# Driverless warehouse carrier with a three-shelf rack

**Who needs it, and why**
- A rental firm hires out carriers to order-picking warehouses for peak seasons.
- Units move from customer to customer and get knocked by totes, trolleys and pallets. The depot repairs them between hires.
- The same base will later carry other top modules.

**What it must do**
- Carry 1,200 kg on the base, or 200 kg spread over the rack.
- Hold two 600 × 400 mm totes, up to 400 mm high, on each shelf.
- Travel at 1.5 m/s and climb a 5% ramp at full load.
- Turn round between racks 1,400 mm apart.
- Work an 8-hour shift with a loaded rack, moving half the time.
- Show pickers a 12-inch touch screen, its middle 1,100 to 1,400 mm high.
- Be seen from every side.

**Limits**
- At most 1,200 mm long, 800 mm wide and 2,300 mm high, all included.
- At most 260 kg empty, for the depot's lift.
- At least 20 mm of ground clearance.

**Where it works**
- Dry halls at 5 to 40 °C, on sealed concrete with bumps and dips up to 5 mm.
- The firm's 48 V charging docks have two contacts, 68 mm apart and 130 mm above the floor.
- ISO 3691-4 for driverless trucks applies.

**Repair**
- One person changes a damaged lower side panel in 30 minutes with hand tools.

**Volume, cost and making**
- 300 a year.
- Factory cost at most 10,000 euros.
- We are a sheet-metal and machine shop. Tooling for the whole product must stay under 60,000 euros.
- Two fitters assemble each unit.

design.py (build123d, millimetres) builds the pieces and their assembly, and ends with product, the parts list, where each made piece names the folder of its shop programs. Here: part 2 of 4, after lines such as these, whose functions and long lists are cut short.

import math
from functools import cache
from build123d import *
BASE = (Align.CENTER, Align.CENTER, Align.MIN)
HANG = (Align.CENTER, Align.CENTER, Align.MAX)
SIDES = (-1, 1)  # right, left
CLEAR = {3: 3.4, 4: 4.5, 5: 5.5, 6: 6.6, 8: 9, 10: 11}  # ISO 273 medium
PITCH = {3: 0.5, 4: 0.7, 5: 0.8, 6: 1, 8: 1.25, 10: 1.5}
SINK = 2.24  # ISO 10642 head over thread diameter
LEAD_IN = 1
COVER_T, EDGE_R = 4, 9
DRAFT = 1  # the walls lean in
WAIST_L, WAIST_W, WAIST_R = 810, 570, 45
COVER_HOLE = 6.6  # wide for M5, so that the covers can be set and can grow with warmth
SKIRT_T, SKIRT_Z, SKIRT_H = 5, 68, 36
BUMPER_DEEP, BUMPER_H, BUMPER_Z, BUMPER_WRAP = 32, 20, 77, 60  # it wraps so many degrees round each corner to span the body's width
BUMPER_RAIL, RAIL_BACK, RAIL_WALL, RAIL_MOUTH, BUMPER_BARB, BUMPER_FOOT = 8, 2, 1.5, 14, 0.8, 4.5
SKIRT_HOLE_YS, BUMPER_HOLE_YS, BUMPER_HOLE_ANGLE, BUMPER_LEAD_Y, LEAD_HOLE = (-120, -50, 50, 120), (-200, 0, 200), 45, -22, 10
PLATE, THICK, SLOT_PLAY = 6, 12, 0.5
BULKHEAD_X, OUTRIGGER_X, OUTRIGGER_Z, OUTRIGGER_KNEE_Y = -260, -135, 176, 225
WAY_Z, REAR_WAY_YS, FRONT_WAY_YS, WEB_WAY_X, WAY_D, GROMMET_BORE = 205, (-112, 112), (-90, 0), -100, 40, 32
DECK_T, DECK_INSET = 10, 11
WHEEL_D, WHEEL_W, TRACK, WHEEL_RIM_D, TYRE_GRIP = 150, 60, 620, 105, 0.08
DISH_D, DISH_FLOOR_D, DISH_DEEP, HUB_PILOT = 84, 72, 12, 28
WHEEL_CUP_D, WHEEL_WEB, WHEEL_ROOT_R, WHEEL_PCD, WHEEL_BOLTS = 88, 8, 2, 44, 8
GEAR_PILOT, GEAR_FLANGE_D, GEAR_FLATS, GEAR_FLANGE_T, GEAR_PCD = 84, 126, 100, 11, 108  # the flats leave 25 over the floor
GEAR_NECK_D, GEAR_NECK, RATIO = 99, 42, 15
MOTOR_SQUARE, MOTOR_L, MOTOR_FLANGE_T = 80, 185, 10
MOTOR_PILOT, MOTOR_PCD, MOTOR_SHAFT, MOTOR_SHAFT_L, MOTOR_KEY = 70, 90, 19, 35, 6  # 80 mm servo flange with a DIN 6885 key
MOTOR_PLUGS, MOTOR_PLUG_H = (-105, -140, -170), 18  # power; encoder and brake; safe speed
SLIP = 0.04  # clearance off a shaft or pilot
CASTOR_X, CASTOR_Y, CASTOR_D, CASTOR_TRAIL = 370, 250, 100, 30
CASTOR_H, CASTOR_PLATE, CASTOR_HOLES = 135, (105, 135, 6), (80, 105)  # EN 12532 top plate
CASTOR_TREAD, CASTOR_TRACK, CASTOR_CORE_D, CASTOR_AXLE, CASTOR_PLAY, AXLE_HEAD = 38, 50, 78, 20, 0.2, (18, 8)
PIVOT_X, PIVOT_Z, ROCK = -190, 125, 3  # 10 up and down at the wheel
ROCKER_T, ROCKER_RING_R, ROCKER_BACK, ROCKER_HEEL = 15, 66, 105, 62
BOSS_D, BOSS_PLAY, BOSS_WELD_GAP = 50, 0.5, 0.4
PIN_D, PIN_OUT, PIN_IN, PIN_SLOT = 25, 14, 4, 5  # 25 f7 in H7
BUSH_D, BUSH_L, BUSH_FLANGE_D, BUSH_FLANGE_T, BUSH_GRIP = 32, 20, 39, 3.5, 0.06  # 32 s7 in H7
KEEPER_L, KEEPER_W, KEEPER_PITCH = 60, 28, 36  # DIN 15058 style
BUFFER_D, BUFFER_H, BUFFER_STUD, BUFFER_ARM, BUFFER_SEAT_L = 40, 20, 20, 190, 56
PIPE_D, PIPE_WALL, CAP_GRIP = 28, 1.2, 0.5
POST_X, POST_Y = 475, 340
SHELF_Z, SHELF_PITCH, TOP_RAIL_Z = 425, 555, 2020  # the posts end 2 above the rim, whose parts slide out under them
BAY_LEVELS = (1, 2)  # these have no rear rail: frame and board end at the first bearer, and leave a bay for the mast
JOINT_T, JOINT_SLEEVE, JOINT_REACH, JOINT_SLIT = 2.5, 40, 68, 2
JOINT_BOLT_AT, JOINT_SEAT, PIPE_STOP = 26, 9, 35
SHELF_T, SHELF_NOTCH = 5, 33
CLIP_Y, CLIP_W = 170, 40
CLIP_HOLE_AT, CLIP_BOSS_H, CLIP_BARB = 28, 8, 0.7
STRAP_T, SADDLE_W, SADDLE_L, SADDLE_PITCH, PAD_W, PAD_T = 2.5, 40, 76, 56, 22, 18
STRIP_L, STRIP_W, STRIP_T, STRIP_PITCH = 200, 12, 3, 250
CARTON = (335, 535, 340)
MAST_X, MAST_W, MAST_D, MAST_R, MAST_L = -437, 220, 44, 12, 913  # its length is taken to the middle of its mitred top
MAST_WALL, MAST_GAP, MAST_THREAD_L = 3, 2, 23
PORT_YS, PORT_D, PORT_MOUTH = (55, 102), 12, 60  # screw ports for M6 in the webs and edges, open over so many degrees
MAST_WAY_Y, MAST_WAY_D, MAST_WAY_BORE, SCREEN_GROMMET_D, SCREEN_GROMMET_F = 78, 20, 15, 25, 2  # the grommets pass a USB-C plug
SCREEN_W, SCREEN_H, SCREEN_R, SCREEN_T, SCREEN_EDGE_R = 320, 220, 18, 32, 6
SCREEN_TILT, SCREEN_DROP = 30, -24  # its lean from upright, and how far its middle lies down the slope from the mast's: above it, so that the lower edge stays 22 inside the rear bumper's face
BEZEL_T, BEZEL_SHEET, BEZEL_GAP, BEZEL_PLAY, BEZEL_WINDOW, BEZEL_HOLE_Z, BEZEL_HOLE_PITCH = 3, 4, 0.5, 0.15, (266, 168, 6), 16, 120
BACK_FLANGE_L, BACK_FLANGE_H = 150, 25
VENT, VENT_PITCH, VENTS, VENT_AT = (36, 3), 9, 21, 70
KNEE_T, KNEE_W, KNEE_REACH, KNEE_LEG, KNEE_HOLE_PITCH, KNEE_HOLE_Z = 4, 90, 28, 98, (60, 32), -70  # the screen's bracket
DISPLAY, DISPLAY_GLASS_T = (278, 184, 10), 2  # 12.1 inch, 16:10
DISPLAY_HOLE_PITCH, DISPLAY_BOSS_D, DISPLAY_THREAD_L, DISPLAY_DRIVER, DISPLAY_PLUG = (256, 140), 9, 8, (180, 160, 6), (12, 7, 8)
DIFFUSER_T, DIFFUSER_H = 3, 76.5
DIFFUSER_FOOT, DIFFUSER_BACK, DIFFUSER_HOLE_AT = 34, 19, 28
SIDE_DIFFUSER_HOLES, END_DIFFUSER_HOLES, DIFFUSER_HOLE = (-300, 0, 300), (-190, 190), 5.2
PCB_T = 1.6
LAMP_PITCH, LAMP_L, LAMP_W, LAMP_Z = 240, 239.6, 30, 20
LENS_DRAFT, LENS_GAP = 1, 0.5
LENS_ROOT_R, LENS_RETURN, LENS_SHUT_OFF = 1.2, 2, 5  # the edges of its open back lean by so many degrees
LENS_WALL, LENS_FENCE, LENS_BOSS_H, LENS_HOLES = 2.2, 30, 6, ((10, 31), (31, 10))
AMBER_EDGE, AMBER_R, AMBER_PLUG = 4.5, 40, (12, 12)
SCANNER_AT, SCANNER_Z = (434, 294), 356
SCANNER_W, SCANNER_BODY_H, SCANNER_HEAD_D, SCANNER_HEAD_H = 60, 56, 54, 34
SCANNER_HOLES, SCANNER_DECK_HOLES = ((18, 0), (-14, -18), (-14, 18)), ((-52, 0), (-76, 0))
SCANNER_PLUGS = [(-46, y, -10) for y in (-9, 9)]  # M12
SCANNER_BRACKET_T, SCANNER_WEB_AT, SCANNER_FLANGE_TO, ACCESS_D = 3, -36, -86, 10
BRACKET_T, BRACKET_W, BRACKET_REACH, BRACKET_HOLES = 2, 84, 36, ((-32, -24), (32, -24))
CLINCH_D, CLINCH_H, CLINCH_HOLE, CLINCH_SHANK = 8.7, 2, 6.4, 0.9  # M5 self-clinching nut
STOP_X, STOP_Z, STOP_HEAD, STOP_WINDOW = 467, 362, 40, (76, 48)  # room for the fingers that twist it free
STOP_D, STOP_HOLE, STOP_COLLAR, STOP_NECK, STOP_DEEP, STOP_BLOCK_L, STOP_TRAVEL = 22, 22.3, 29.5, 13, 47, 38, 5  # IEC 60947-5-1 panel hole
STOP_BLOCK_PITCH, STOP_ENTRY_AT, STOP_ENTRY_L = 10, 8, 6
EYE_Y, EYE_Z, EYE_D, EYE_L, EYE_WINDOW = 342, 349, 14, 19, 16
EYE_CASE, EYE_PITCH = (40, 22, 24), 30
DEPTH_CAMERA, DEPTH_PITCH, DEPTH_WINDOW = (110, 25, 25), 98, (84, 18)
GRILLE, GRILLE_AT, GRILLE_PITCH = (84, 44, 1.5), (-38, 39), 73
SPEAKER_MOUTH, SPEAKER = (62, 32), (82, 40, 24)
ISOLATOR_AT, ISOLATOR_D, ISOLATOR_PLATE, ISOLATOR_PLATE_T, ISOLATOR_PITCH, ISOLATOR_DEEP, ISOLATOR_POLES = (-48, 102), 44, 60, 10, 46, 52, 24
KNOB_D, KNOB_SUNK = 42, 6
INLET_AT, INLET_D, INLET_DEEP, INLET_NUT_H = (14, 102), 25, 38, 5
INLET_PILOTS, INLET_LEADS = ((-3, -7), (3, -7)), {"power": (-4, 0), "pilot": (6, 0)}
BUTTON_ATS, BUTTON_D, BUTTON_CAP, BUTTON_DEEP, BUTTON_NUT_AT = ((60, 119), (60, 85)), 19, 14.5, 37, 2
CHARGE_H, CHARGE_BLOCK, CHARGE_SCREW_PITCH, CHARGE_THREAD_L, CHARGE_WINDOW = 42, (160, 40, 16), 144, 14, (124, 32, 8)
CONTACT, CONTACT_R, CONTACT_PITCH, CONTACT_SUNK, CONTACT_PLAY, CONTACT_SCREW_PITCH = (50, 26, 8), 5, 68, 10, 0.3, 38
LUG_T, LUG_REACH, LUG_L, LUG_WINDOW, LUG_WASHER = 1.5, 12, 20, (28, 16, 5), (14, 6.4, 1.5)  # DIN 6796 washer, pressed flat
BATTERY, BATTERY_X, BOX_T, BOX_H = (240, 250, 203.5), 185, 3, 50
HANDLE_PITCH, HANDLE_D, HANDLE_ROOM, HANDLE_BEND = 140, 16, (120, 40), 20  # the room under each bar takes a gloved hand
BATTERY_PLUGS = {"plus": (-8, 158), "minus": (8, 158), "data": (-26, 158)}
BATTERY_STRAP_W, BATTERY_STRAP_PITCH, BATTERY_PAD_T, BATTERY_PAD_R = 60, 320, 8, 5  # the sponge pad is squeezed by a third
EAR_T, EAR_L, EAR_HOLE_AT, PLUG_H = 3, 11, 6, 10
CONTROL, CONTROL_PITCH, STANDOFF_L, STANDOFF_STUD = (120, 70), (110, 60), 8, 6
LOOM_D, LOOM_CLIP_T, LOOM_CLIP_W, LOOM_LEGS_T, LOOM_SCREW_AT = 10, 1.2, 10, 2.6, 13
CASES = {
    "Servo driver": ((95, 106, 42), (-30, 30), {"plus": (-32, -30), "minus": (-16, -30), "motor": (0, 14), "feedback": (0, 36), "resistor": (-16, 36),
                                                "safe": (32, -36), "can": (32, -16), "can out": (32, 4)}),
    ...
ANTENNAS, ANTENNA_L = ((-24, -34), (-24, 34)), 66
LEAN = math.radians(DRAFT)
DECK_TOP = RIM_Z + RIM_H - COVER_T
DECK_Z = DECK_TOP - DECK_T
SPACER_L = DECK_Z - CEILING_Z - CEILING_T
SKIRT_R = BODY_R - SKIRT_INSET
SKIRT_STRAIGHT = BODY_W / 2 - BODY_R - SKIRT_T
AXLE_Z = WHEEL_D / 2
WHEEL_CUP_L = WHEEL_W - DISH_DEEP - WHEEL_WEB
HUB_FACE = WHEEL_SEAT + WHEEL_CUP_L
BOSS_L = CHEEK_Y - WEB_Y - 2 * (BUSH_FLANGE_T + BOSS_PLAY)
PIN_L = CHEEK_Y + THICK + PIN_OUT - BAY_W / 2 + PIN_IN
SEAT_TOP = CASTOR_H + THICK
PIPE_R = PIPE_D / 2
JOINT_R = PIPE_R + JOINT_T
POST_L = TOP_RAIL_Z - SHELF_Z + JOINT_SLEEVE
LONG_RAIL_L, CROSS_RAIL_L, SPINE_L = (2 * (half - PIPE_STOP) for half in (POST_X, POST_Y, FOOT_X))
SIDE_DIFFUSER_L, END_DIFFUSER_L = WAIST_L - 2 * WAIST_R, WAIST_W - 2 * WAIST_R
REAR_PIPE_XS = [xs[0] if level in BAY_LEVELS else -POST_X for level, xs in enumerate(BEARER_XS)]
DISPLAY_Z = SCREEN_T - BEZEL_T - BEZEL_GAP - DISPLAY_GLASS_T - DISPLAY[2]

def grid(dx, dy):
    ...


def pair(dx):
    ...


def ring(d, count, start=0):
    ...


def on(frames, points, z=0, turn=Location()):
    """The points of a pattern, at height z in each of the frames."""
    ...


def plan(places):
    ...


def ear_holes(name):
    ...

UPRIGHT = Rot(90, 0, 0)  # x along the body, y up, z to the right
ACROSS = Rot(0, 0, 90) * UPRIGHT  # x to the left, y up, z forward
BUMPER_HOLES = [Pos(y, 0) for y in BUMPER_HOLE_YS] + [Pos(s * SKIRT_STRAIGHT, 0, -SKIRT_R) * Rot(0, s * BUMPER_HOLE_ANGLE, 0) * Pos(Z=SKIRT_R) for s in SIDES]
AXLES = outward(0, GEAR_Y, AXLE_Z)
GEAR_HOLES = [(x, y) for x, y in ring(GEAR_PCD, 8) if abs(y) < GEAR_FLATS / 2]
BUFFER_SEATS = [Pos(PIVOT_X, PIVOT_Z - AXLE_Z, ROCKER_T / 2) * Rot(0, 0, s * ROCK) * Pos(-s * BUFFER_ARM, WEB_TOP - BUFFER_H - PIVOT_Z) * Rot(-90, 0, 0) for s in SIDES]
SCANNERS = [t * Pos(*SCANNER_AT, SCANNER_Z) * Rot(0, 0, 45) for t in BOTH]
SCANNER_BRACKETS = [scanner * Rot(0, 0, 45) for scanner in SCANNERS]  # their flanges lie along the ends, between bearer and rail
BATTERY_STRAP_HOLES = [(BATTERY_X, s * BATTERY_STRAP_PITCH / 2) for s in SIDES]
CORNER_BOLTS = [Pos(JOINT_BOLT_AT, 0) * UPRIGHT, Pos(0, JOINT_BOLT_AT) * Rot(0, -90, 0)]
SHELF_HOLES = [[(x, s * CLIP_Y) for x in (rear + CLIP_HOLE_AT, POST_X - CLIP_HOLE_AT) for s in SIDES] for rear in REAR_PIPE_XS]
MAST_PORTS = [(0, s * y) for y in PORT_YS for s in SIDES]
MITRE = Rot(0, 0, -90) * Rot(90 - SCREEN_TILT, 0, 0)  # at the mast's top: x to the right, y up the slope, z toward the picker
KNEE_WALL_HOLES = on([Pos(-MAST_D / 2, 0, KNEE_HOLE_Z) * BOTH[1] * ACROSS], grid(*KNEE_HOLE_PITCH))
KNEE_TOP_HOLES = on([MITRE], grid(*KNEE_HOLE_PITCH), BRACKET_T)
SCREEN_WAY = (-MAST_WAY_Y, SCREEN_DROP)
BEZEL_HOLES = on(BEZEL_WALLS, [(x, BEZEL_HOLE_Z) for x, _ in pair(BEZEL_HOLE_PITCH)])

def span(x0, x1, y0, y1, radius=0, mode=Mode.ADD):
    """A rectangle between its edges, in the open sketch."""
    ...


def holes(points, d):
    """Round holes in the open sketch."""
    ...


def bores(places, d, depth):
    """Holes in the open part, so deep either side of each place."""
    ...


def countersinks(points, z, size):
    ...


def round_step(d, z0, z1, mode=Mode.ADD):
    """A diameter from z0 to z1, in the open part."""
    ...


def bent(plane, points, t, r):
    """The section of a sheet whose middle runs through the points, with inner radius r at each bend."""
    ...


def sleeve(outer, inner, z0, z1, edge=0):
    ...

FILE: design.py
def make_battery_strap():
    with BuildPart() as strap:
        with BuildSketch():
            RectangleRounded(BATTERY_STRAP_W, BATTERY_STRAP_PITCH + 24, 6)
            holes([(0, y) for _, y in BATTERY_STRAP_HOLES], CLEAR[6])
        extrude(amount=PLATE)
    return strap.part


def make_battery_pad():
    with BuildPart() as pad:
        with BuildSketch():
            RectangleRounded(BATTERY_STRAP_W - 10, BATTERY[1] - 30, BATTERY_PAD_R)
        extrude(amount=BATTERY_PAD_T)
    return pad.part


# ---- Rockers
def make_rocker():
    """About the axle: the gearbox ring, the pivot and the castor arm behind it, and a buffer seat over each end."""
    front, rear = (plan(on([seat], pair(BUFFER_SEAT_L)))[::-1] for seat in BUFFER_SEATS)
    arm, pivot = SEAT_TOP - AXLE_Z, PIVOT_Z - AXLE_Z
    with BuildPart() as rocker:
        with BuildSketch() as outline:
            Polygon((0, -ROCKER_RING_R), (55, 0), (55, 70), *front, (-75, 75), (BULKHEAD_X, ROCKER_BACK), *rear,
                    (rear[1][0], arm), (ROCKER_HEEL - CASTOR_X, arm), (PIVOT_X - 25, pivot - 40), align=None)
            fillet([v for v in outline.vertices() if v.X > -CASTOR_X], 12)
            Circle(ROCKER_RING_R)
            span(PIVOT_X, ROCKER_RING_R, -AXLE_Z, -GEAR_FLATS / 2, mode=Mode.SUBTRACT)
            holes([(0, 0)], GEAR_PILOT)
            holes(GEAR_HOLES, CLEAR[6])
            holes([(PIVOT_X, pivot)], BOSS_D + BOSS_WELD_GAP)
        extrude(amount=ROCKER_T)
        bores(BUFFER_SEATS, 8, BUFFER_STUD + 3)
        bores(BUFFER_SEATS, 8 - PITCH[8], BUFFER_STUD + 7)
    return rocker.part


def make_pivot_boss():
    return sleeve(BOSS_D, BUSH_D, -BOSS_L / 2, BOSS_L / 2, LEAD_IN)


def make_pivot_pin():
    """z = 0 is the cheek's outer face, where the keeper lies in the slot."""
    with BuildPart() as pin:
        round_step(PIN_D - SLIP, PIN_OUT - PIN_L, PIN_OUT)
        chamfer(pin.edges().filter_by(GeomType.CIRCLE), LEAD_IN)
        with BuildSketch():
            span(-PIN_D, PIN_D, PIN_D / 2 - PIN_SLOT, PIN_D)
        extrude(amount=PLATE + SLOT_PLAY, mode=Mode.SUBTRACT)
    return pin.part


def make_keeper():
    with BuildPart() as keeper:
        with BuildSketch():
            RectangleRounded(KEEPER_L, KEEPER_W, 3)
            holes(pair(KEEPER_PITCH), CLEAR[6])
        extrude(amount=PLATE)
    return keeper.part


def make_bush():
    """As fitted: it is pressed in on a 25 m5 mandrel, which sizes the bore to H7 as the fit closes it."""
    with BuildPart() as bush:
        round_step(BUSH_D + BUSH_GRIP, BUSH_FLANGE_T - BUSH_L, 0)
        chamfer(bush.edges().sort_by(Axis.Z)[0], 0.6)
        round_step(BUSH_FLANGE_D, 0, BUSH_FLANGE_T)
        Hole(PIN_D / 2)
    return bush.part


def make_buffer():
    with BuildPart() as buffer:
        Cone(BUFFER_D / 2, BUFFER_D / 2 - 1, BUFFER_H, align=BASE)
        round_step(8, -BUFFER_STUD, 0)
    return buffer.part


# ---- Drive wheels; z runs outward along the axle
WHEEL_HOLES = ring(WHEEL_PCD, WHEEL_BOLTS, 180 / WHEEL_BOLTS)
MOTOR_HOLES = ring(MOTOR_PCD, 4, 45)
HUB_BEARING, HUB_BEARING_ZS = (72, 55, 9), (31, 43)  # 71811 angular contact, back to back, with the tyre's middle between their load centres
HUB_NUT, PLANETS = (63, 55, 26, 31), (74, 18.1, 3, 25)  # outside, inside, from, to
HUB_SEAL, LIP_GRIP, HUB_THREAD_L, COUPLING_D, SUN_D, SUN_COLLAR = (72, 60, 53, 61), 0.6, 12, 36, 18, (55, 12)
STATOR, FRONT_BEARING, REAR_BEARING = (70, 40, -112, -22), (47, 20, -16, -2), (35, 15, -130, -119)  # 6204 and 6202
BRAKE, ENCODER = (66, 15.2, -158, -132), (44, 10, -180, -166)


def make_wheel_rim():
    """A cup over the gearbox's nose, with a dished face. Steel like the tyre's band, so that the fit holds in the cold; the seat has a straight knurl."""
    seat, floor = (WHEEL_RIM_D + TYRE_GRIP) / 2, WHEEL_W - DISH_DEEP
    roots = [(WHEEL_CUP_D / 2, WHEEL_CUP_L), (DISH_FLOOR_D / 2, floor)]
    edges = [(HUB_PILOT / 2, floor), (HUB_PILOT / 2, WHEEL_CUP_L), (WHEEL_CUP_D / 2, 0), (seat, 0), (seat, WHEEL_W)]
    with BuildPart() as rim:
        with BuildSketch(Plane.XZ) as section:
            Polygon(*edges[:2], roots[0], *edges[2:], (DISH_D / 2, WHEEL_W), roots[1], align=None)
            fillet([section.vertices().sort_by_distance(at)[0] for at in roots], WHEEL_ROOT_R)
            chamfer([section.vertices().sort_by_distance(at)[0] for at in edges], LEAD_IN)
        revolve(axis=Axis.Z)
        bores(WHEEL_HOLES, CLEAR[6], WHEEL_W)
    return rim.part


def tyre(outer, inner, z0, z1, shoulder):
    with BuildPart() as band:
        round_step(outer, z0, z1)
        fillet(band.edges().filter_by(GeomType.CIRCLE), shoulder)
        round_step(inner, z0, z1, Mode.SUBTRACT)
    return band.part


def make_drive_tyre():
    return tyre(WHEEL_D, WHEEL_RIM_D, 0, WHEEL_W, 6)


def make_gearbox_housing():
    """Its flange lies on the rocker's inner face; its nose passes through the rocker into the wheel."""
    inner, outer = HUB_BEARING_ZS
    with BuildPart() as housing:
        round_step(GEAR_PILOT - SLIP, -ROCKER_T, HUB_SEAL[3])
        chamfer(housing.edges().sort_by(Axis.Z)[-1], LEAD_IN)
        with BuildSketch(Plane.XY.offset(-ROCKER_T)):
            Circle(GEAR_FLANGE_D / 2)
            Rectangle(2 * GEAR_FLANGE_D, GEAR_FLATS, mode=Mode.INTERSECT)
            holes(GEAR_HOLES, 6)
        extrude(amount=-GEAR_FLANGE_T)
        round_step(GEAR_NECK_D, -GEAR_NECK, -ROCKER_T)
        round_step(MOTOR_PILOT, -GEAR_NECK, 4 - GEAR_NECK, Mode.SUBTRACT)
        round_step(COUPLING_D + 0.1, -GEAR_NECK, 0.1, Mode.SUBTRACT)
        round_step(SUN_COLLAR[0] + 0.1, -SUN_COLLAR[1] - 0.05, 0.1, Mode.SUBTRACT)
        round_step(SUN_D + 0.1, 0, HUB_FACE, Mode.SUBTRACT)
        round_step(PLANETS[0] + 1, PLANETS[2] - 1, inner, Mode.SUBTRACT)
        round_step(HUB_BEARING[0], inner, inner + HUB_BEARING[2], Mode.SUBTRACT)
        round_step(HUB_BEARING[0] - 6, inner, outer, Mode.SUBTRACT)
        round_step(HUB_BEARING[0], outer, HUB_FACE, Mode.SUBTRACT)
        bores([(x, y, -GEAR_NECK) for x, y in MOTOR_HOLES], 6, 14)
    return housing.part


def make_gearbox_hub():
    """The second stage's carrier, which ends in the wheel's flange and pilot."""
    with BuildPart() as hub:
        round_step(HUB_PILOT - SLIP, HUB_FACE, HUB_FACE + WHEEL_WEB + 2)
        chamfer(hub.edges().sort_by(Axis.Z)[-1], LEAD_IN)
        round_step(HUB_SEAL[1], HUB_BEARING_ZS[1] + HUB_BEARING[2], HUB_FACE)
        round_step(HUB_BEARING[1], PLANETS[3], HUB_FACE)
        bores([(x, y, HUB_FACE) for x, y in WHEEL_HOLES], 6, HUB_THREAD_L)
    return hub.part


def make_sun_shaft():
    with BuildPart() as shaft:
        round_step(COUPLING_D, 5 - GEAR_NECK, 0)
        round_step(SUN_COLLAR[0], -SUN_COLLAR[1], 0)
        round_step(SUN_D, 0, PLANETS[3] - 1)
        with BuildSketch(Plane.XY.offset(-GEAR_NECK)):
            Circle(MOTOR_SHAFT / 2)
            span(-MOTOR_KEY / 2, MOTOR_KEY / 2, 0, MOTOR_SHAFT / 2 + 2.8)
        extrude(amount=MOTOR_SHAFT_L + 1, mode=Mode.SUBTRACT)
    return shaft.part


def make_planet_stages():
    """Module 1: suns of 18 and 36 teeth in one ring of 72 in the housing give 5 x 3 = 15."""
    return sleeve(*PLANETS, LEAD_IN)


def make_hub_bearing():
    return sleeve(*HUB_BEARING[:2], 0, HUB_BEARING[2], 0.6)


def make_hub_nut():
    """Preloads the two bearings and keeps the hub in the housing."""
    with BuildPart() as nut:
        add(sleeve(*HUB_NUT))
        with PolarLocations(HUB_NUT[0] / 2, 4):
            Box(3, 6, HUB_FACE, align=BASE, mode=Mode.SUBTRACT)
    return nut.part


def make_hub_seal():
    """A radial lip seal, open toward the grease; its lip presses on the hub."""
    outer, inner, z0, z1 = HUB_SEAL
    case, shaft = outer / 2, inner / 2
    with BuildPart() as seal:
        with BuildSketch(Plane.XZ):
            Polygon((shaft - LIP_GRIP, z0 + 3), (shaft - LIP_GRIP, z0 + 1.5), (shaft + 1, z0 + 1), (shaft + 3, z1 - 2), (case - 1.5, z1 - 2), (case - 1.5, z0), (case, z0), (case, z1), (shaft + 1.5, z1), align=None)
        revolve(axis=Axis.Z)
    return seal.part


def make_motor_case():
    with BuildPart() as case:
        with BuildSketch():
            RectangleRounded(MOTOR_SQUARE, MOTOR_SQUARE, 6)
            holes(MOTOR_HOLES, CLEAR[6])
        extrude(amount=-MOTOR_L)
        with BuildSketch(Plane.XY.offset(-MOTOR_FLANGE_T)):  # flutes for the flange screws
            with Locations(*grid(MOTOR_SQUARE, MOTOR_SQUARE)):
                RectangleRounded(30, 30, 7)
        extrude(amount=-MOTOR_L, mode=Mode.SUBTRACT)
        round_step(MOTOR_PILOT - SLIP, 0, 3)
        with Locations(*[Pos(0, MOTOR_SQUARE / 2, z) * Rot(-90, 0, 0) for z in MOTOR_PLUGS]):
            Box(26, 26, 4, align=BASE)
            Cylinder(10, MOTOR_PLUG_H, align=BASE)
        for d, _, z0, z1 in (STATOR, FRONT_BEARING, REAR_BEARING, BRAKE, ENCODER):
            round_step(d, z0, z1, Mode.SUBTRACT)
        round_step(FRONT_BEARING[1] + 4, ENCODER[3], 3, Mode.SUBTRACT)
    return case.part


def make_motor_rotor():
    with BuildPart() as rotor:
        round_step(MOTOR_SHAFT, 0, MOTOR_SHAFT_L)
        chamfer(rotor.edges().sort_by(Axis.Z)[-1], LEAD_IN)
        round_step(FRONT_BEARING[1], REAR_BEARING[3], 0)
        round_step(FRONT_BEARING[1] + 3, STATOR[3] - 3, FRONT_BEARING[2])
        round_step(STATOR[1] - 1, STATOR[2] + 3, STATOR[3] - 3)
        round_step(REAR_BEARING[1], ENCODER[3] + 1, 0)
        with BuildSketch(Plane.XZ):
            with Locations((0, MOTOR_SHAFT_L - 15)):
                SlotOverall(25, MOTOR_KEY, rotation=90)
        extrude(amount=-MOTOR_SHAFT / 2 - 2.5)
    return rotor.part


def make_motor_stator():
    return sleeve(*STATOR, 3)


def make_motor_front_bearing():
    return sleeve(*FRONT_BEARING, 0.6)


def make_motor_rear_bearing():
    return sleeve(*REAR_BEARING, 0.6)


def make_motor_brake():
    return sleeve(*BRAKE, LEAD_IN)


def make_motor_encoder():
    return sleeve(*ENCODER)


# ---- Castors; z = 0 is the top of the plate
RACE_D, RACE_Z, KINGPIN_D = 84, -16, 20


def make_castor_plate():
    with BuildPart() as plate:
        with BuildSketch():
            RectangleRounded(*CASTOR_PLATE[:2], 10)
            holes(grid(*CASTOR_HOLES), CLEAR[10])
        extrude(amount=-CASTOR_PLATE[2])
        round_step(RACE_D, RACE_Z, 0)
        round_step(KINGPIN_D, RACE_Z - 8, 0)
    return plate.part


def make_castor_fork():
    axle_z, hub = CASTOR_D / 2 - CASTOR_H, (CASTOR_TRACK - CASTOR_TREAD) / 2 - CASTOR_PLAY
    with BuildPart() as fork:
        round_step(RACE_D + 4, RACE_Z - 12, RACE_Z)
        with BuildSketch(Plane.XZ):
            Polygon((-30, RACE_Z - 12), (CASTOR_TRAIL - 16, axle_z - 8), (CASTOR_TRAIL + 18, axle_z), (38, RACE_Z - 12), align=None)
            with Locations((CASTOR_TRAIL, axle_z)):
                Circle(19)
        extrude(amount=(CASTOR_TRACK - CASTOR_TREAD) / 2 - 1, both=True)
        round_step(KINGPIN_D + 0.1, RACE_Z - 9, 0, Mode.SUBTRACT)
        with Locations(Pos(CASTOR_TRAIL, 0, axle_z) * UPRIGHT):
            round_step(CASTOR_AXLE + 8, -hub, hub)
            round_step(CASTOR_AXLE, -hub, hub, Mode.SUBTRACT)
    return fork.part


def make_castor_axle():
    """A bright washer and hexagon show outside each wheel."""
    half = (CASTOR_TRACK + CASTOR_TREAD) / 2 + CASTOR_PLAY
    with BuildPart() as axle:
        round_step(CASTOR_AXLE, -half, half)
        for s in SIDES:
            round_step(CASTOR_AXLE + 8, s * half, s * (half + 2))
            with BuildSketch(Plane.XY.offset(s * half)):
                RegularPolygon(AXLE_HEAD[0] / 2, 6, major_radius=False)
            extrude(amount=s * AXLE_HEAD[1])
    return axle.part


def make_castor_wheel():
    with BuildPart() as wheel:
        add(sleeve(CASTOR_CORE_D, CASTOR_AXLE + 0.1, -CASTOR_TREAD / 2, CASTOR_TREAD / 2))
        add(sleeve(CASTOR_CORE_D + 5, CASTOR_CORE_D, -5, 5))  # the rib that keys the cast tread
        for s in SIDES:
            add(sleeve(CASTOR_CORE_D - 10, 2 * CASTOR_AXLE, s * 6, s * CASTOR_TREAD), mode=Mode.SUBTRACT)
    return wheel.part


def make_castor_tyre():
    with BuildPart() as tread:
        add(tyre(CASTOR_D, CASTOR_CORE_D, -CASTOR_TREAD / 2, CASTOR_TREAD / 2, 4))
        add(make_castor_wheel(), mode=Mode.SUBTRACT)
    return tread.part


# ---- Lights
def diffuser_section():
    """An opal channel; its back wall has two lips for the lamp boards and a foot for the screws."""
    lip, top = DIFFUSER_BACK - PCB_T - 2.4, LAMP_Z + LAMP_W
    with BuildSketch() as section:
        span(0, DIFFUSER_T, 0, DIFFUSER_H)
        span(0, DIFFUSER_FOOT, 0, DIFFUSER_T)
        span(DIFFUSER_BACK, DIFFUSER_BACK + DIFFUSER_T, 0, top + DIFFUSER_T)
        span(lip, DIFFUSER_BACK, LAMP_Z - DIFFUSER_T, LAMP_Z + 2)
        span(lip, DIFFUSER_BACK, top - 2, top + DIFFUSER_T)
        span(DIFFUSER_BACK - PCB_T - 0.3, DIFFUSER_BACK, LAMP_Z, top + 0.4, mode=Mode.SUBTRACT)
    return section.sketch


def diffuser(length, hole_xs):
    with BuildPart() as channel:
        extrude(Plane.YZ * diffuser_section(), length / 2, both=True)
        bores([(x, DIFFUSER_HOLE_AT) for x in hole_xs], DIFFUSER_HOLE, DIFFUSER_T)
    return channel.part


def make_side_diffuser():
    return diffuser(SIDE_DIFFUSER_L, SIDE_DIFFUSER_HOLES)


def make_end_diffuser():
    return diffuser(END_DIFFUSER_L, END_DIFFUSER_HOLES)


def quadrant(radius, edge, z0, z1, draft=LENS_DRAFT):
    """A quarter round that opens upward by the draft; at its foot the flat sides stand off its axis by edge."""
    with BuildPart() as quarter:
        with Locations((0, 0, z0)):
            Cone(radius, radius + (z1 - z0) * math.tan(math.radians(draft)), z1 - z0, rotation=(0, 0, 225), align=BASE)
        with BuildSketch(Plane.XY.offset(z0)):
            span(edge, 2 * radius, edge, 2 * radius)
        extrude(amount=z1 - z0, taper=-draft, mode=Mode.INTERSECT)
    return quarter.part


def lens_form(inset=0):
    lean = DIFFUSER_H * math.tan(math.radians(LENS_DRAFT)) + inset
    with BuildPart() as form:
        add(quadrant(WAIST_R - lean, LENS_GAP + lean, inset, DIFFUSER_H))
        fillet(form.edges().filter_by_position(Axis.Z, 0, DIFFUSER_H - 1), LENS_ROOT_R + LENS_WALL - inset)
    return form.part


def lens_window():
    """The open back, above the fences."""
    lean = (DIFFUSER_H - LENS_FENCE) * math.tan(math.radians(LENS_SHUT_OFF))
    return quadrant(WAIST_R - LENS_WALL - LENS_RETURN - lean, -1, LENS_FENCE, DIFFUSER_H, LENS_SHUT_OFF)


def make_corner_lens():
    """Its low fences close the slots of the two diffusers beside it."""
    with BuildPart() as lens:
        add(lens_form())
        add([lens_form(LENS_WALL), lens_window()], mode=Mode.SUBTRACT)
        with Locations(*LENS_HOLES):
            Cone(3.8, 3.6, LENS_BOSS_H, align=BASE)
            Cone(CLEAR[3] / 2, CLEAR[3] / 2 + 0.1, LENS_BOSS_H, align=BASE, mode=Mode.SUBTRACT)
    return lens.part


def make_lamp_board():
    with BuildPart() as board:
        Box(LAMP_L, LAMP_W, PCB_T, align=BASE)
    return board.part


def make_amber_board():
    with BuildPart() as board:
        with BuildSketch():
            Circle(AMBER_R)
            span(AMBER_EDGE, 2 * AMBER_R, AMBER_EDGE, 2 * AMBER_R, mode=Mode.INTERSECT)
            holes(LENS_HOLES, 3.2)
        extrude(amount=PCB_T)
    return board.part


def make_control_board():
    with BuildPart() as board:
        with BuildSketch():
            RectangleRounded(*CONTROL, 3)
            holes(grid(*CONTROL_PITCH), 3.2)
        extrude(amount=PCB_T)
    return board.part


# ---- Sensors and controls
def make_scanner_bracket():
    t, top, half = SCANNER_BRACKET_T, DECK_Z - SCANNER_Z - SCANNER_BRACKET_T / 2, SCANNER_W / 2
    with BuildPart() as bracket:
        extrude(bent(Plane.XZ, [(0, t / 2), (SCANNER_WEB_AT, t / 2), (SCANNER_WEB_AT, top), (SCANNER_FLANGE_TO, top)], t, t), half, both=True)
        round_step(SCANNER_W, 0, t)
        bores(on([SCANNER_BRACKETS[0].inverse() * SCANNERS[0]], SCANNER_HOLES), CLEAR[4], t)
        bores([(x, y, top) for x, y in SCANNER_DECK_HOLES], CLINCH_HOLE, t)
    return bracket.part


def make_bracket_nut():
    with BuildPart() as nut:
        round_step(CLINCH_D, 0, CLINCH_H)
        round_step(CLINCH_HOLE, -CLINCH_SHANK, 0)
        round_step(5, -CLINCH_SHANK, CLINCH_H, Mode.SUBTRACT)
    return nut.part


def make_scanner_body():
    with BuildPart() as body:
        with BuildSketch():
            RectangleRounded(SCANNER_W, SCANNER_W, 10)
        extrude(amount=-SCANNER_BODY_H)
        fillet(body.edges().group_by(Axis.Z)[0], 2)
        with Locations(*[Pos(*p) * Rot(0, 90, 0) for p in SCANNER_PLUGS]):
            Cylinder(7, 18, align=BASE)
        bores(SCANNER_HOLES, 4, 10)
    return body.part


def make_scanner_head():
    with BuildPart() as head:
        Cone(SCANNER_HEAD_D / 2 - 3, SCANNER_HEAD_D / 2, SCANNER_HEAD_H, align=HANG)
        fillet(head.edges().sort_by(Axis.Z)[0], 5)
    return head.part

def deck_bracket(centre_z, below, hole):
    """An angle under the deck; z = 0 is the face of its leg, with the hole at the origin."""
    t, top = BRACKET_T, DECK_Z - centre_z - BRACKET_T / 2
    with BuildPart() as bracket:
        extrude(bent(Plane.YZ, [(-below, -t / 2), (top, -t / 2), (top, -BRACKET_REACH)], t, t), BRACKET_W / 2, both=True)
        bores([(0, 0)], hole, t)
        bores([Pos(x, top, z) * UPRIGHT for x, z in BRACKET_HOLES], CLINCH_HOLE, t)
    return bracket.part


def make_stop_bracket():
    return deck_bracket(STOP_Z, 22, STOP_HOLE)


def make_camera_bracket():
    with BuildPart() as bracket:
        add(deck_bracket(EYE_Z, EYE_CASE[1] / 2 + 1, EYE_D + 0.5))
        bores(pair(EYE_PITCH), CLEAR[3], BRACKET_T)
    return bracket.part


def make_side_camera():
    with BuildPart() as camera:
        Box(*EYE_CASE, align=HANG)
        fillet(camera.edges().filter_by(Axis.Z), 2)
        round_step(EYE_D, 0, EYE_L)
        round_step(EYE_D - 4, EYE_L - 1, EYE_L, Mode.SUBTRACT)
        bores(pair(EYE_PITCH), 3, 8)
    return camera.part


def make_depth_camera():
    with BuildPart() as camera:
        with BuildSketch():
            RectangleRounded(*DEPTH_CAMERA[:2], 6)
        extrude(amount=-DEPTH_CAMERA[2])
        bores([(x, 0) for x in (-30, -10, 10, 30)], 11, 1)
        bores(pair(DEPTH_PITCH), 3, 8)
    return camera.part


def make_speaker():
    with BuildPart() as speaker:
        with BuildSketch():
            RectangleRounded(*SPEAKER[:2], 4)
        extrude(amount=-SPEAKER[2])
        with BuildSketch():
            SlotOverall(SPEAKER_MOUTH[0] - 2, SPEAKER_MOUTH[1] - 2)
        extrude(amount=-6, taper=45, mode=Mode.SUBTRACT)
        bores(pair(GRILLE_PITCH), 3, 9)
    return speaker.part


def round_the_skirt(section):
    """A section, whose x is up and whose y points outward, run along an end skirt and round both its corners."""
    with BuildPart() as run:
        extrude(Plane.YZ * section, SKIRT_STRAIGHT, both=True)
        for s in SIDES:
            revolve(Plane.YZ.offset(s * SKIRT_STRAIGHT) * section, Axis((s * SKIRT_STRAIGHT, 0, -SKIRT_R), (0, s, 0)), BUMPER_WRAP)
    return run.part


def make_bumper_rail():  # screwed on first
    half = BUMPER_H / 2
    with BuildSketch() as section:
        span(-half, half, 0, BUMPER_RAIL)
        span(RAIL_WALL - half, half - RAIL_WALL, RAIL_BACK, BUMPER_RAIL - RAIL_WALL, mode=Mode.SUBTRACT)
        span(-RAIL_MOUTH / 2, RAIL_MOUTH / 2, RAIL_BACK, BUMPER_RAIL, mode=Mode.SUBTRACT)
    with BuildPart() as channel:
        add(round_the_skirt(section.sketch))
        bores(BUMPER_HOLES, CLEAR[4], RAIL_BACK + 1)
        bores([(BUMPER_LEAD_Y, 0)], LEAD_HOLE, RAIL_BACK + 1)
    return channel.part


def make_bumper():
    """A sealed switch edge whose barbed foot snaps into the rail. Its straight part stands ahead of all that is rigid on the body; the screen stays inside it too, and the scanners guard the rack's corners."""
    neck, lips = RAIL_MOUTH / 2, BUMPER_RAIL - RAIL_WALL
    with BuildSketch() as section:
        span(-BUMPER_H / 2, BUMPER_H / 2, BUMPER_RAIL, BUMPER_DEEP)
        fillet(section.vertices().group_by(Axis.Y)[-1], 8)
        span(-neck, neck, lips, BUMPER_RAIL)
        Polygon((LEAD_IN - neck, BUMPER_FOOT), (neck - LEAD_IN, BUMPER_FOOT), (neck + BUMPER_BARB, lips), (-neck - BUMPER_BARB, lips), align=None)
    return round_the_skirt(section.sketch)


def make_stop_body():
    with BuildPart() as body:
        round_step(STOP_COLLAR, 0, 11)
        fillet(body.edges().sort_by(Axis.Z)[-1], 1.2)
        round_step(STOP_D, -STOP_NECK, 0)
        round_step(18.3, 10 - STOP_TRAVEL, 11, Mode.SUBTRACT)
    return body.part


def make_stop_head():
    with BuildPart() as head:
        round_step(STOP_HEAD, 20, 39)
        fillet(head.edges().sort_by(Axis.Z)[-1], 9.5)
        fillet(head.edges().sort_by(Axis.Z)[0], 1.5)
        round_step(18.2, 10, 20)
    return head.part


def make_stop_nut():
    with BuildPart() as nut:
        with BuildSketch(Plane.XY.offset(-BRACKET_T)):
            Circle(14.5)
            holes(ring(29, 12), 3)
            holes([(0, 0)], STOP_D)
        extrude(amount=-6)
    return nut.part


def make_stop_contacts():
    with BuildPart() as contacts:
        with BuildSketch(Plane.XY.offset(-STOP_NECK)):
            RectangleRounded(STOP_COLLAR, STOP_COLLAR, 2)
        extrude(amount=-6)
        with Locations((0, 0, -STOP_DEEP)):
            with Locations(*pair(STOP_BLOCK_PITCH)):
                Box(STOP_BLOCK_PITCH - 0.3, STOP_BLOCK_L, STOP_DEEP - STOP_NECK - 6, align=BASE)
            with Locations(*[(x, y, STOP_ENTRY_AT) for x, y in grid(STOP_BLOCK_PITCH, STOP_BLOCK_L)]):  # wire entries
                Box(4.5, 2 * STOP_ENTRY_L, 4.5, mode=Mode.SUBTRACT)
            with Locations(*grid(STOP_BLOCK_PITCH, STOP_BLOCK_L - 10)):  # terminal screws
                round_step(6.5, 0, 3, Mode.SUBTRACT)
                round_step(5.5, 1, 3)
    return contacts.part


def make_button():
    with BuildPart() as button:
        round_step(22, 0, 2)
        chamfer(button.edges().sort_by(Axis.Z)[-1], 0.8)
        round_step(BUTTON_D, -16, 0)
        round_step(BUTTON_D - 2, 7 - BUTTON_DEEP, 0)
        round_step(BUTTON_CAP, 0, 2.3)
        with Locations(*[(x, 0, -BUTTON_DEEP) for x in (-4.75, 0, 4.75)]):
            Box(0.5, 2.8, 7, align=BASE)
        bores([Pos(Z=2 - BUTTON_DEEP) * ACROSS], 1.2, BUTTON_D)
    return button.part


def make_button_nut():
    return hexagon(22, BUTTON_D + 0.08, -BUTTON_NUT_AT - 3, -BUTTON_NUT_AT)


def make_isolator():  # z = 0 lies behind the panel
    with BuildPart() as switch:
        with BuildSketch():
            RectangleRounded(ISOLATOR_PLATE, ISOLATOR_PLATE, 6)
            holes(grid(ISOLATOR_PITCH, ISOLATOR_PITCH), 4)
        extrude(amount=-ISOLATOR_PLATE_T)
        round_step(ISOLATOR_D, 12 - ISOLATOR_DEEP, 0)
        with Locations(*pair(ISOLATOR_POLES)):
            round_step(12, -ISOLATOR_DEEP, 0)
        round_step(KNOB_D + 0.4, -KNOB_SUNK, 0, Mode.SUBTRACT)
        add(make_isolator_knob(), mode=Mode.SUBTRACT)
    return switch.part


def make_isolator_knob():
    with BuildPart() as knob:
        with BuildSketch(Plane.XY.offset(-KNOB_SUNK)):
            SlotOverall(KNOB_D - 2, 10, rotation=90)
        extrude(amount=14)
        fillet(knob.edges().group_by(Axis.Z)[-1], 2)
        with Locations((0, 0, -KNOB_SUNK)):
            round_step(KNOB_D, 0, 4)
            round_step(10, -12, 0)
            round_step(18, -16, -12)  # the collar that the switch holds
    return knob.part


def make_charge_inlet():  # for a hand-held charger
    with BuildPart() as inlet:
        round_step(INLET_D + 7, 0, 2)
        chamfer(inlet.edges().sort_by(Axis.Z)[-1], 0.8)
        round_step(INLET_D, -16, 0)
        round_step(INLET_D - 3, -INLET_DEEP, 0)
        bores(pair(10), 4, 20)  # shrouded contacts
        bores(INLET_PILOTS, 2, 20)  # the plug bridges these first, and opens them last
        bores([(0, 7)], 3, 10)  # the plug's key
    return inlet.part


def make_inlet_nut():
    return hexagon(30, INLET_D + 0.08, -COVER_T - INLET_NUT_H, -COVER_T)


def make_charge_block():  # behind the rear panel; the contacts lie below its rim and the rib between them
    length, width, height = CHARGE_BLOCK
    with BuildPart() as block:
        with BuildSketch():
            RectangleRounded(length, width, CONTACT_R)
            holes(pair(CHARGE_SCREW_PITCH), 4 - PITCH[4])
            with Locations(*pair(CONTACT_PITCH)):
                RectangleRounded(*LUG_WINDOW, mode=Mode.SUBTRACT)
                holes(pair(CONTACT_SCREW_PITCH), CLEAR[4])
        extrude(amount=height)
        with BuildSketch(Plane.XY.offset(height)):
            with Locations(*pair(CONTACT_PITCH)):
                RectangleRounded(CONTACT[0] + 2 * CONTACT_PLAY, CONTACT[1] + 2 * CONTACT_PLAY, CONTACT_R + CONTACT_PLAY)
        extrude(amount=-CONTACT_SUNK, mode=Mode.SUBTRACT)
        bores([(x, y, height) for x, y in pair(CHARGE_SCREW_PITCH)], 4, CHARGE_THREAD_L)
    return block.part


def make_charge_contact():  # its lug is screwed straight onto the copper, with no plastic in the joint
    with BuildPart() as contact:
        with BuildSketch():
            RectangleRounded(*CONTACT[:2], CONTACT_R)
            holes(pair(CONTACT_SCREW_PITCH), 4)
            holes([(-LUG_REACH / 2, 0)], 6)
        extrude(amount=CONTACT[2])
    return contact.part


def make_lug_washer():
    return sleeve(*LUG_WASHER[:2], 0, LUG_WASHER[2])


def make_cable_lug():
    with BuildPart() as lug:
        with BuildSketch():
            SlotCenterPoint((LUG_REACH / 2, 0), (LUG_REACH, 0), 12)
            holes([(0, 0)], 6.4)
        extrude(amount=LUG_T)
        with Locations((LUG_REACH, 0)):
            round_step(8.5, 0, LUG_L)
    return lug.part


# ---- Electrics
def bow_handle():
    half, top = HANDLE_ROOM[0] / 2 + HANDLE_D / 2, HANDLE_ROOM[1] + HANDLE_D / 2
    with BuildPart() as handle:
        with BuildLine(Plane.YZ):
            FilletPolyline((-half, 0), (-half, top), (half, top), (half, 0), radius=HANDLE_BEND)
        with BuildSketch():
            with Locations((0, -half)):
                Circle(HANDLE_D / 2)
        sweep()
    return handle.part


def make_battery():
    """Its two handles stand up on either side of the strap, 90 below the deck."""
    handle = bow_handle()
    with BuildPart() as battery:
        Box(*BATTERY, align=BASE)
        fillet(battery.edges().filter_by(Axis.Z), 8)
        with Locations(*[(-BATTERY[0] / 2, y, z) for y, z in BATTERY_PLUGS.values()]):
            Box(2 * PLUG_H, 16, 20)
        with Locations(*on([Pos(Z=BATTERY[2])], pair(HANDLE_PITCH))):
            add(handle)
    return battery.part


def cased_unit(name, corner=3, fins=0):
    """A bought unit: a case on two ears, with keyed plugs and cooling grooves on its lid."""
    (width, length, height), _, sockets = CASES[name]
    with BuildPart() as unit:
        with BuildSketch():
            RectangleRounded(width, length + 2 * EAR_L, 3)
            holes(ear_holes(name), CLEAR[4])
        extrude(amount=EAR_T)
        with BuildSketch():
            RectangleRounded(width, length, corner)
        extrude(amount=height)
        if fins:
            with Locations(*[(x, 0, height) for x in range(-3 * (fins - 1), 3 * fins, 6) if all(abs(x - at) > 8 for at, _ in sockets.values())]):
                Box(3.5, length, 14, mode=Mode.SUBTRACT)
        with Locations(*[(x, y, height) for x, y in sockets.values()]):
            Box(12, 13, PLUG_H, align=BASE)
    return unit.part


def make_servo_driver():
    return cased_unit("Servo driver", fins=8)


def make_contactor():
    return cased_unit("Contactor", corner=22)


def make_converter():
    return cased_unit("Converter", fins=9)


def make_fuse_holder():
    return cased_unit("Fuse holder", corner=8)


def make_bus_block():
    return cased_unit("Bus block")


def make_branch_block():
    return cased_unit("Branch block")


def make_charge_diode():
    return cased_unit("Charge diode")


def make_inertial_sensor():
    return cased_unit("Inertial sensor")


def make_braking_resistor():
    return cased_unit("Braking resistor", fins=6)


def make_computer():
    return cased_unit("Computer", fins=15)


def make_safety_controller():
    return cased_unit("Safety controller")


def make_router():
    return cased_unit("Router")


def make_antenna():
    with BuildPart() as antenna:
        Cone(5, 4, ANTENNA_L, align=BASE)
        fillet(antenna.edges().sort_by(Axis.Z)[-1], 3)
    return antenna.part


def panel_grommet(hole, bore, panel):
    with BuildPart() as grommet:
        add(sleeve(hole + 6, bore, -panel / 2 - 2.5, panel / 2 + 2.5, 1.5))
        add(sleeve(2 * hole, hole, -panel / 2, panel / 2), mode=Mode.SUBTRACT)
    return grommet.part


def make_grommet():
    return panel_grommet(WAY_D, GROMMET_BORE, PLATE)


def make_deck_grommet():
    return panel_grommet(MAST_WAY_D, MAST_WAY_BORE, DECK_T)


def make_screen_grommet():
    with BuildPart() as grommet:
        with Locations((0, 0, SCREEN_GROMMET_F / 2), (0, 0, -BRACKET_T - SCREEN_GROMMET_F / 2)):
            Cylinder(SCREEN_GROMMET_D / 2, SCREEN_GROMMET_F)
        fillet(grommet.edges(), 0.4 * SCREEN_GROMMET_F)
        with Locations((0, 0, -BRACKET_T / 2)):
            Cylinder(MAST_WAY_D / 2, BRACKET_T)  # the groove that the panel sits in
        with Locations((0, 0, SCREEN_GROMMET_F)):
            Cylinder(MAST_WAY_BORE / 2, BRACKET_T + 2 * SCREEN_GROMMET_F, align=HANG, mode=Mode.SUBTRACT)
        fillet(grommet.edges().filter_by(GeomType.CIRCLE).filter_by(lambda e: abs(e.radius - MAST_WAY_BORE / 2) < 0.01), 0.2 * SCREEN_GROMMET_F)
    return grommet.part


def make_lead_grommet():
    """Lines the hole for a bumper's lead through end wall and skirt."""
    with BuildPart() as grommet:
        round_step(LEAD_HOLE + 0.6, 0, PLATE + SKIRT_T)  # squeezed into the hole
        round_step(LEAD_HOLE + 4, -2, 0)
        Hole(SIGNAL / 2)
    return grommet.part


def make_loom_clip():
    """A P-clip that opens between its legs to go round two cables, which run along y; it stands on z = 0."""
    outer, end = LOOM_D / 2 + LOOM_CLIP_T, LOOM_SCREW_AT + LOOM_CLIP_W / 2
    with BuildPart() as clip:
        with BuildSketch(Plane.XZ):
            span(0, end, 0, LOOM_LEGS_T)
            with Locations((0, outer)):
                Circle(outer)
                Circle(LOOM_D / 2, mode=Mode.SUBTRACT)
            span(0, end, LOOM_CLIP_T, LOOM_LEGS_T - LOOM_CLIP_T, mode=Mode.SUBTRACT)
        extrude(amount=LOOM_CLIP_W / 2, both=True)
        bores([(LOOM_SCREW_AT, 0)], CLEAR[4], LOOM_LEGS_T)
    return clip.part


def standoff(flats, d, length, stud, thread_l):
    with BuildPart() as spacer:
        round_step(1.18 * flats, 0, length)
        chamfer(spacer.edges().filter_by(GeomType.CIRCLE), 0.08 * flats)
        with BuildSketch():
            RegularPolygon(flats / 2, 6, major_radius=False, rotation=30)
        extrude(amount=length, mode=Mode.INTERSECT)
        round_step(d, length - thread_l, length, Mode.SUBTRACT)
        round_step(d - 1.3 * PITCH[d], -1.5 * PITCH[d], 0)
        round_step(d, -stud, -1.5 * PITCH[d])
        chamfer(spacer.edges().group_by(Axis.Z)[0], 0.6 * PITCH[d])
    return spacer.part


def make_ceiling_spacer():
    return standoff(7, 4, SPACER_L, 8, 10)


def make_board_spacer():
    return standoff(5.5, 3, STANDOFF_L, STANDOFF_STUD, STANDOFF_STUD)


# ---- Rack
def pipe(length):
    return sleeve(PIPE_D, PIPE_D - 2 * PIPE_WALL, 0, length)


def make_post():
    return pipe(POST_L)


def make_long_rail():
    return pipe(LONG_RAIL_L)


def make_cross_rail():
    return pipe(CROSS_RAIL_L)


def make_spine():
    return pipe(SPINE_L)


def joint_shell(through, arms, bolts):
    """Both halves of a pressed joint for 28 mm pipe: a sleeve, its arms, and at each bolt a dimple for the head and one with a captive nut."""
    with BuildPart() as shell:
        for radius, mode in ((JOINT_R, Mode.ADD), (PIPE_R, Mode.SUBTRACT)):
            with Locations(through):
                Cylinder(radius, JOINT_SLEEVE, mode=mode)
            with Locations(*arms):
                round_step(2 * radius - 1, 0, PIPE_STOP, mode)
                round_step(2 * radius, PIPE_STOP - (radius - PIPE_R), JOINT_REACH, mode)
        with Locations(*bolts):
            for s in SIDES:
                round_step(15, s * (JOINT_SEAT - JOINT_T), s * PIPE_R)
                round_step(11, s * JOINT_SEAT, s * (JOINT_R + 1), Mode.SUBTRACT)
            round_step(10, -JOINT_SEAT, -JOINT_SEAT - 6)
            round_step(6, -JOINT_R, 0, Mode.SUBTRACT)
            round_step(CLEAR[6], 0, JOINT_R, Mode.SUBTRACT)
    return shell.part


@cache
def corner_shell():
    return joint_shell(Rot(0, 0, 225), [Rot(0, 90, 0), Rot(0, 0, 90) * Rot(0, 90, 0)], CORNER_BOLTS)


@cache
def tee_shell():
    return joint_shell(UPRIGHT * Rot(0, 0, 180), [ACROSS], [Pos(JOINT_BOLT_AT, 0)])


def make_inner_corner():
    with BuildPart() as half:
        add(corner_shell())
        with BuildSketch():
            span(JOINT_SLIT / 2, 2 * JOINT_REACH, JOINT_SLIT / 2, 2 * JOINT_REACH)
        extrude(amount=JOINT_SLEEVE, both=True, mode=Mode.INTERSECT)
    return half.part


def make_outer_corner():
    with BuildPart() as half:
        add(corner_shell())
        with BuildSketch():
            span(-JOINT_SLIT / 2, 2 * JOINT_REACH, -JOINT_SLIT / 2, 2 * JOINT_REACH)
            with Locations(Rot(0, 0, 45)):  # the mouth that passes over the post
                span(0, JOINT_REACH, -PIPE_R - 0.1, PIPE_R + 0.1)
        extrude(amount=JOINT_SLEEVE, both=True, mode=Mode.SUBTRACT)
    return half.part


def make_upper_tee():
    with BuildPart() as half:
        add(tee_shell())
        split(bisect_by=Plane.XY.offset(JOINT_SLIT / 2))
    return half.part


def make_lower_tee():
    with BuildPart() as half:
        add(tee_shell())
        split(bisect_by=Plane.XY.offset(-JOINT_SLIT / 2), keep=Keep.BOTTOM)
    return half.part


def make_post_cap():
    bore = PIPE_D - 2 * PIPE_WALL
    with BuildPart() as cap:
        round_step(PIPE_D, 0, 3)
        fillet(cap.edges().sort_by(Axis.Z)[-1], 2)
        round_step(bore - 3, -13, 0)
        with Locations(*[(0, 0, z) for z in (-4, -8, -12)]):  # thin ribs that bend back in the pipe
            round_step(bore + CAP_GRIP, 0, 0.8)
        round_step(bore - 5.4, -13, 1.6, Mode.SUBTRACT)
    return cap.part


def shelf_board(level):
    """Notched round the posts. The bottom board is also notched round the mast; the others end over their rear bearer's tees."""
    length, width = 2 * POST_X + PIPE_D, 2 * POST_Y + PIPE_D
    with BuildPart() as shelf:
        with BuildSketch() as outline:
            Rectangle(length, width)
            with Locations(*grid(length, width)):
                Rectangle(2 * SHELF_NOTCH, 2 * SHELF_NOTCH, mode=Mode.SUBTRACT)
            if level in BAY_LEVELS:
                span(-length, REAR_PIPE_XS[level] - JOINT_SLEEVE / 2, -width, width, mode=Mode.SUBTRACT)
            else:
                span(-length, MAST_X + MAST_D / 2 + MAST_GAP, -MAST_W / 2 - MAST_GAP, MAST_W / 2 + MAST_GAP, mode=Mode.SUBTRACT)
            fillet(outline.vertices(), 6)
        extrude(amount=SHELF_T)
        countersinks(SHELF_HOLES[level], SHELF_T, 4)
    return shelf.part


def make_shelf():
    return shelf_board(0)


def make_middle_shelf():
    return shelf_board(1)


def make_upper_shelf():
    return shelf_board(2)


def make_shelf_strip():  # fills the gap between a bearer and the shelf
    with BuildPart() as strip:
        Box(STRIP_L, STRIP_W, STRIP_T, align=BASE)
    return strip.part


def make_shelf_clip():
    """Screwed under the shelf, it snaps down over an end rail or a bearer, whose axis is y."""
    mouth = PIPE_R - CLIP_BARB
    catch = -math.sqrt(PIPE_R ** 2 - mouth ** 2)
    with BuildPart() as clip:
        with BuildSketch(Plane.XZ):
            Circle(JOINT_R)
            span(-JOINT_R, JOINT_R, catch - 4, 0)
            span(0, CLIP_HOLE_AT + 8, JOINT_R - 3, JOINT_R)
            Circle(PIPE_R, mode=Mode.SUBTRACT)
            Polygon((-mouth - 2, catch - 4), (mouth + 2, catch - 4), (mouth, catch), (-mouth, catch), align=None, mode=Mode.SUBTRACT)  # lead-in
            span(-PIPE_D, PIPE_D, -PIPE_D, catch - 4, mode=Mode.SUBTRACT)
        extrude(amount=CLIP_W / 2, both=True)
        with Locations((CLIP_HOLE_AT, 0, JOINT_R)):
            round_step(10, -CLIP_BOSS_H, 0)
            round_step(4, -CLIP_BOSS_H, 0, Mode.SUBTRACT)
    return clip.part


def make_rack_saddle():  # over a bottom bearer, whose axis is y; with its feet hard on the deck it presses the pipe into a pad
    t, middle, deck = STRAP_T, PIPE_R + STRAP_T / 2, DECK_TOP - SHELF_Z
    with BuildPart() as saddle:
        with BuildSketch(Plane.XZ):
            Circle(PIPE_R + t)
            Circle(PIPE_R, mode=Mode.SUBTRACT)
            span(-PIPE_D, PIPE_D, 0, PIPE_D, mode=Mode.INTERSECT)
            for s in SIDES:
                add(bent(Plane.XY, [(s * middle, 0), (s * middle, deck + t / 2), (s * SADDLE_L / 2, deck + t / 2)], t, t))
        extrude(amount=SADDLE_W / 2, both=True)
        bores([(x, y, deck) for x, y in pair(SADDLE_PITCH)], CLEAR[6] + 0.4, t)
    return saddle.part


def make_rack_pad():  # 80 Shore A, squeezed from 18 to 15
    with BuildPart() as pad:
        Box(PAD_W, SADDLE_W, PAD_T, align=BASE)
    return pad.part


def make_carton():
    with BuildPart() as carton:
        Box(*CARTON, align=BASE)
        fillet(carton.edges(), 3)
        with Locations((0, 0, CARTON[2])):  # where the flaps meet
            Box(2, CARTON[1], 3, mode=Mode.SUBTRACT)
    return carton.part


# ---- Mast and screen
def mast_section():
    """A flat extrusion with round edges. Its two webs and its two edges each carry a screw port; the screen's cable rises in the left chamber."""
    with BuildSketch() as section:
        RectangleRounded(MAST_D, MAST_W, MAST_R)
        offset(amount=-MAST_WALL, mode=Mode.SUBTRACT)
        with Locations(*MAST_PORTS[:2]):
            Rectangle(MAST_D - MAST_WALL, MAST_WALL)
        with Locations(*MAST_PORTS):
            Circle(PORT_D / 2)
        holes(MAST_PORTS, 6 - PITCH[6])
        for _, y in MAST_PORTS:
            reach = -math.copysign(PORT_D, y)
            flare = reach * math.tan(math.radians(PORT_MOUTH / 2))
            Polygon((0, y), (flare, y + reach), (-flare, y + reach), align=None, mode=Mode.SUBTRACT)
    return section.sketch


def make_mast():
    """Stands on the deck, screwed from below. A push of 200 N on the screen asks 2.2 kN of each of the four screws, a third of its preload."""
    with BuildPart() as mast:
        extrude(mast_section(), MAST_L + MAST_D)
        split(bisect_by=Plane(Pos(Z=MAST_L) * MITRE), keep=Keep.BOTTOM)
        bores(MAST_PORTS, 6, MAST_THREAD_L)
        with Locations((0, 0, MAST_L)):
            bores(KNEE_WALL_HOLES, COVER_HOLE, MAST_WALL)  # wide, so that the bracket can be set flush with the mitre
    return mast.part


def make_screen_bracket():  # screwed inside the mast's rear wall, with its upper leg in the plane of the mitre
    wall, tip = MAST_WALL + (KNEE_T - MAST_D) / 2, (MITRE * Pos(0, KNEE_REACH, -KNEE_T / 2)).position
    knee = tip.Z - (tip.X - wall) / math.tan(math.radians(SCREEN_TILT))
    with BuildPart() as bracket:
        extrude(bent(Plane.XZ, [(wall, -KNEE_LEG), (wall, knee), (tip.X, tip.Z)], KNEE_T, 1.5 * KNEE_T), KNEE_W / 2, both=True)
        bores(KNEE_WALL_HOLES + KNEE_TOP_HOLES, 5, MAST_WALL + KNEE_T)
    return bracket.part


def screen_outline(inset):
    RectangleRounded(SCREEN_W - 2 * inset, SCREEN_H - 2 * inset, SCREEN_R - inset)


def make_screen_back():
    """Lies on the mast's mitre and carries the display; a flange at each side takes the bezel's screws."""
    t = BRACKET_T
    foot, top = (SCREEN_W / 2 - (BEZEL_T + BEZEL_PLAY + t / 2) / math.cos(LEAN) - h * math.tan(LEAN) for h in (t / 2, BACK_FLANGE_H))
    with BuildPart() as back:
        with BuildSketch():
            screen_outline(BEZEL_T + BEZEL_GAP)
            with Locations(*pair(2 * foot)):  # bend reliefs
                Rectangle(5 * t, BACK_FLANGE_L + 2 * t, mode=Mode.SUBTRACT)
        extrude(amount=t)
        extrude(bent(Plane.XZ, [(-top, BACK_FLANGE_H), (-foot, t / 2), (foot, t / 2), (top, BACK_FLANGE_H)], t, t), BACK_FLANGE_L / 2, both=True)
        with BuildSketch():
            with Locations((0, VENT_AT)), GridLocations(VENT_PITCH, 0, VENTS, 1):
                SlotOverall(*VENT, rotation=90)
        extrude(amount=t, mode=Mode.SUBTRACT)
        bores(on([Pos(0, SCREEN_DROP)], grid(*KNEE_HOLE_PITCH)), CLEAR[5], t)
        bores(grid(*DISPLAY_HOLE_PITCH), CLEAR[4], t)
        bores([SCREEN_WAY], MAST_WAY_D + 0.2, t)  # with room for the coat
        bores(BEZEL_HOLES, CLINCH_HOLE, 2 * BEZEL_T)
    return back.part


def bezel_form(inset=0, below=0):
    """The screen's outer form, lying on its back; with inset, the room inside a wall that thick."""
    with BuildPart() as form:
        with BuildSketch(Plane.XY.offset(-below)):
            screen_outline(inset - below * math.tan(LEAN))
        extrude(amount=below + SCREEN_T - inset, taper=DRAFT)
        fillet(form.edges().group_by(Axis.Z)[-1], SCREEN_EDGE_R - inset)
    return form.part


def make_screen_bezel():
    with BuildPart() as bezel:
        add(bezel_form())
        add(bezel_form(BEZEL_T, 1), mode=Mode.SUBTRACT)
        with BuildSketch():
            RectangleRounded(*BEZEL_WINDOW)
        extrude(amount=SCREEN_T, mode=Mode.SUBTRACT)
        bores(BEZEL_HOLES, COVER_HOLE, 2 * BEZEL_T)
    return bezel.part


def make_display():  # on four tapped bosses, with its driver board and socket behind
    with BuildPart() as display:
        with Locations((0, 0, DISPLAY_Z)):
            Box(*DISPLAY, align=BASE)
            Box(*DISPLAY_DRIVER, align=HANG)
        with Locations((*SCREEN_WAY, DISPLAY_Z - DISPLAY_DRIVER[2])):
            Box(*DISPLAY_PLUG, align=HANG)
        with Locations(*grid(*DISPLAY_HOLE_PITCH)):
            round_step(DISPLAY_BOSS_D, BRACKET_T, DISPLAY_Z)
            round_step(4, BRACKET_T, BRACKET_T + DISPLAY_THREAD_L, Mode.SUBTRACT)
    return display.part


def make_display_glass():
    with BuildPart() as glass:
        Box(*DISPLAY[:2], DISPLAY_GLASS_T, align=BASE)
    return glass.part


# ---- Fasteners
def hexagon(flats, bore, z0, z1):
    with BuildPart() as nut:
        with BuildSketch(Plane.XY.offset(z0)):
            RegularPolygon(flats / 2, 6, major_radius=False)
            holes([(0, 0)], bore)
        extrude(amount=z1 - z0)
    return nut.part


@cache
def make_screw(standard, d, length):
    with BuildPart() as screw:
        if standard == "ISO4762":
            round_step({3: 5.5, 4: 7, 5: 8.5, 6: 10, 8: 13, 10: 16}[d], 0, d)
            chamfer(screw.edges().sort_by(Axis.Z)[-1], d / 12)
        elif standard == "ISO10642":
            Cone(d / 2, SINK * d / 2, (SINK - 1) * d / 2, align=HANG)
        else:
            round_step(1.9 * d, 0, 0.55 * d)
            fillet(screw.edges().sort_by(Axis.Z)[-1], 0.5 * d)
        round_step(d, -length, 0)
        with BuildSketch(screw.faces().sort_by(Axis.Z)[-1]):
            RegularPolygon(0.4 * d if standard == "ISO4762" else 0.3 * d, 6, major_radius=False)
        extrude(amount=-0.4 * d, mode=Mode.SUBTRACT)
    return screw.part


CAP, BUTTON, SUNK = "ISO4762", "ISO7380", "ISO10642"
# Standard, thread, length and the seat of each head. Screws through metal are set with medium threadlocker, which is kept off ABS and PC.
SCREWS = {
    "Gearbox screw": (CAP, 6, 25, on(AXLES, GEAR_HOLES)),
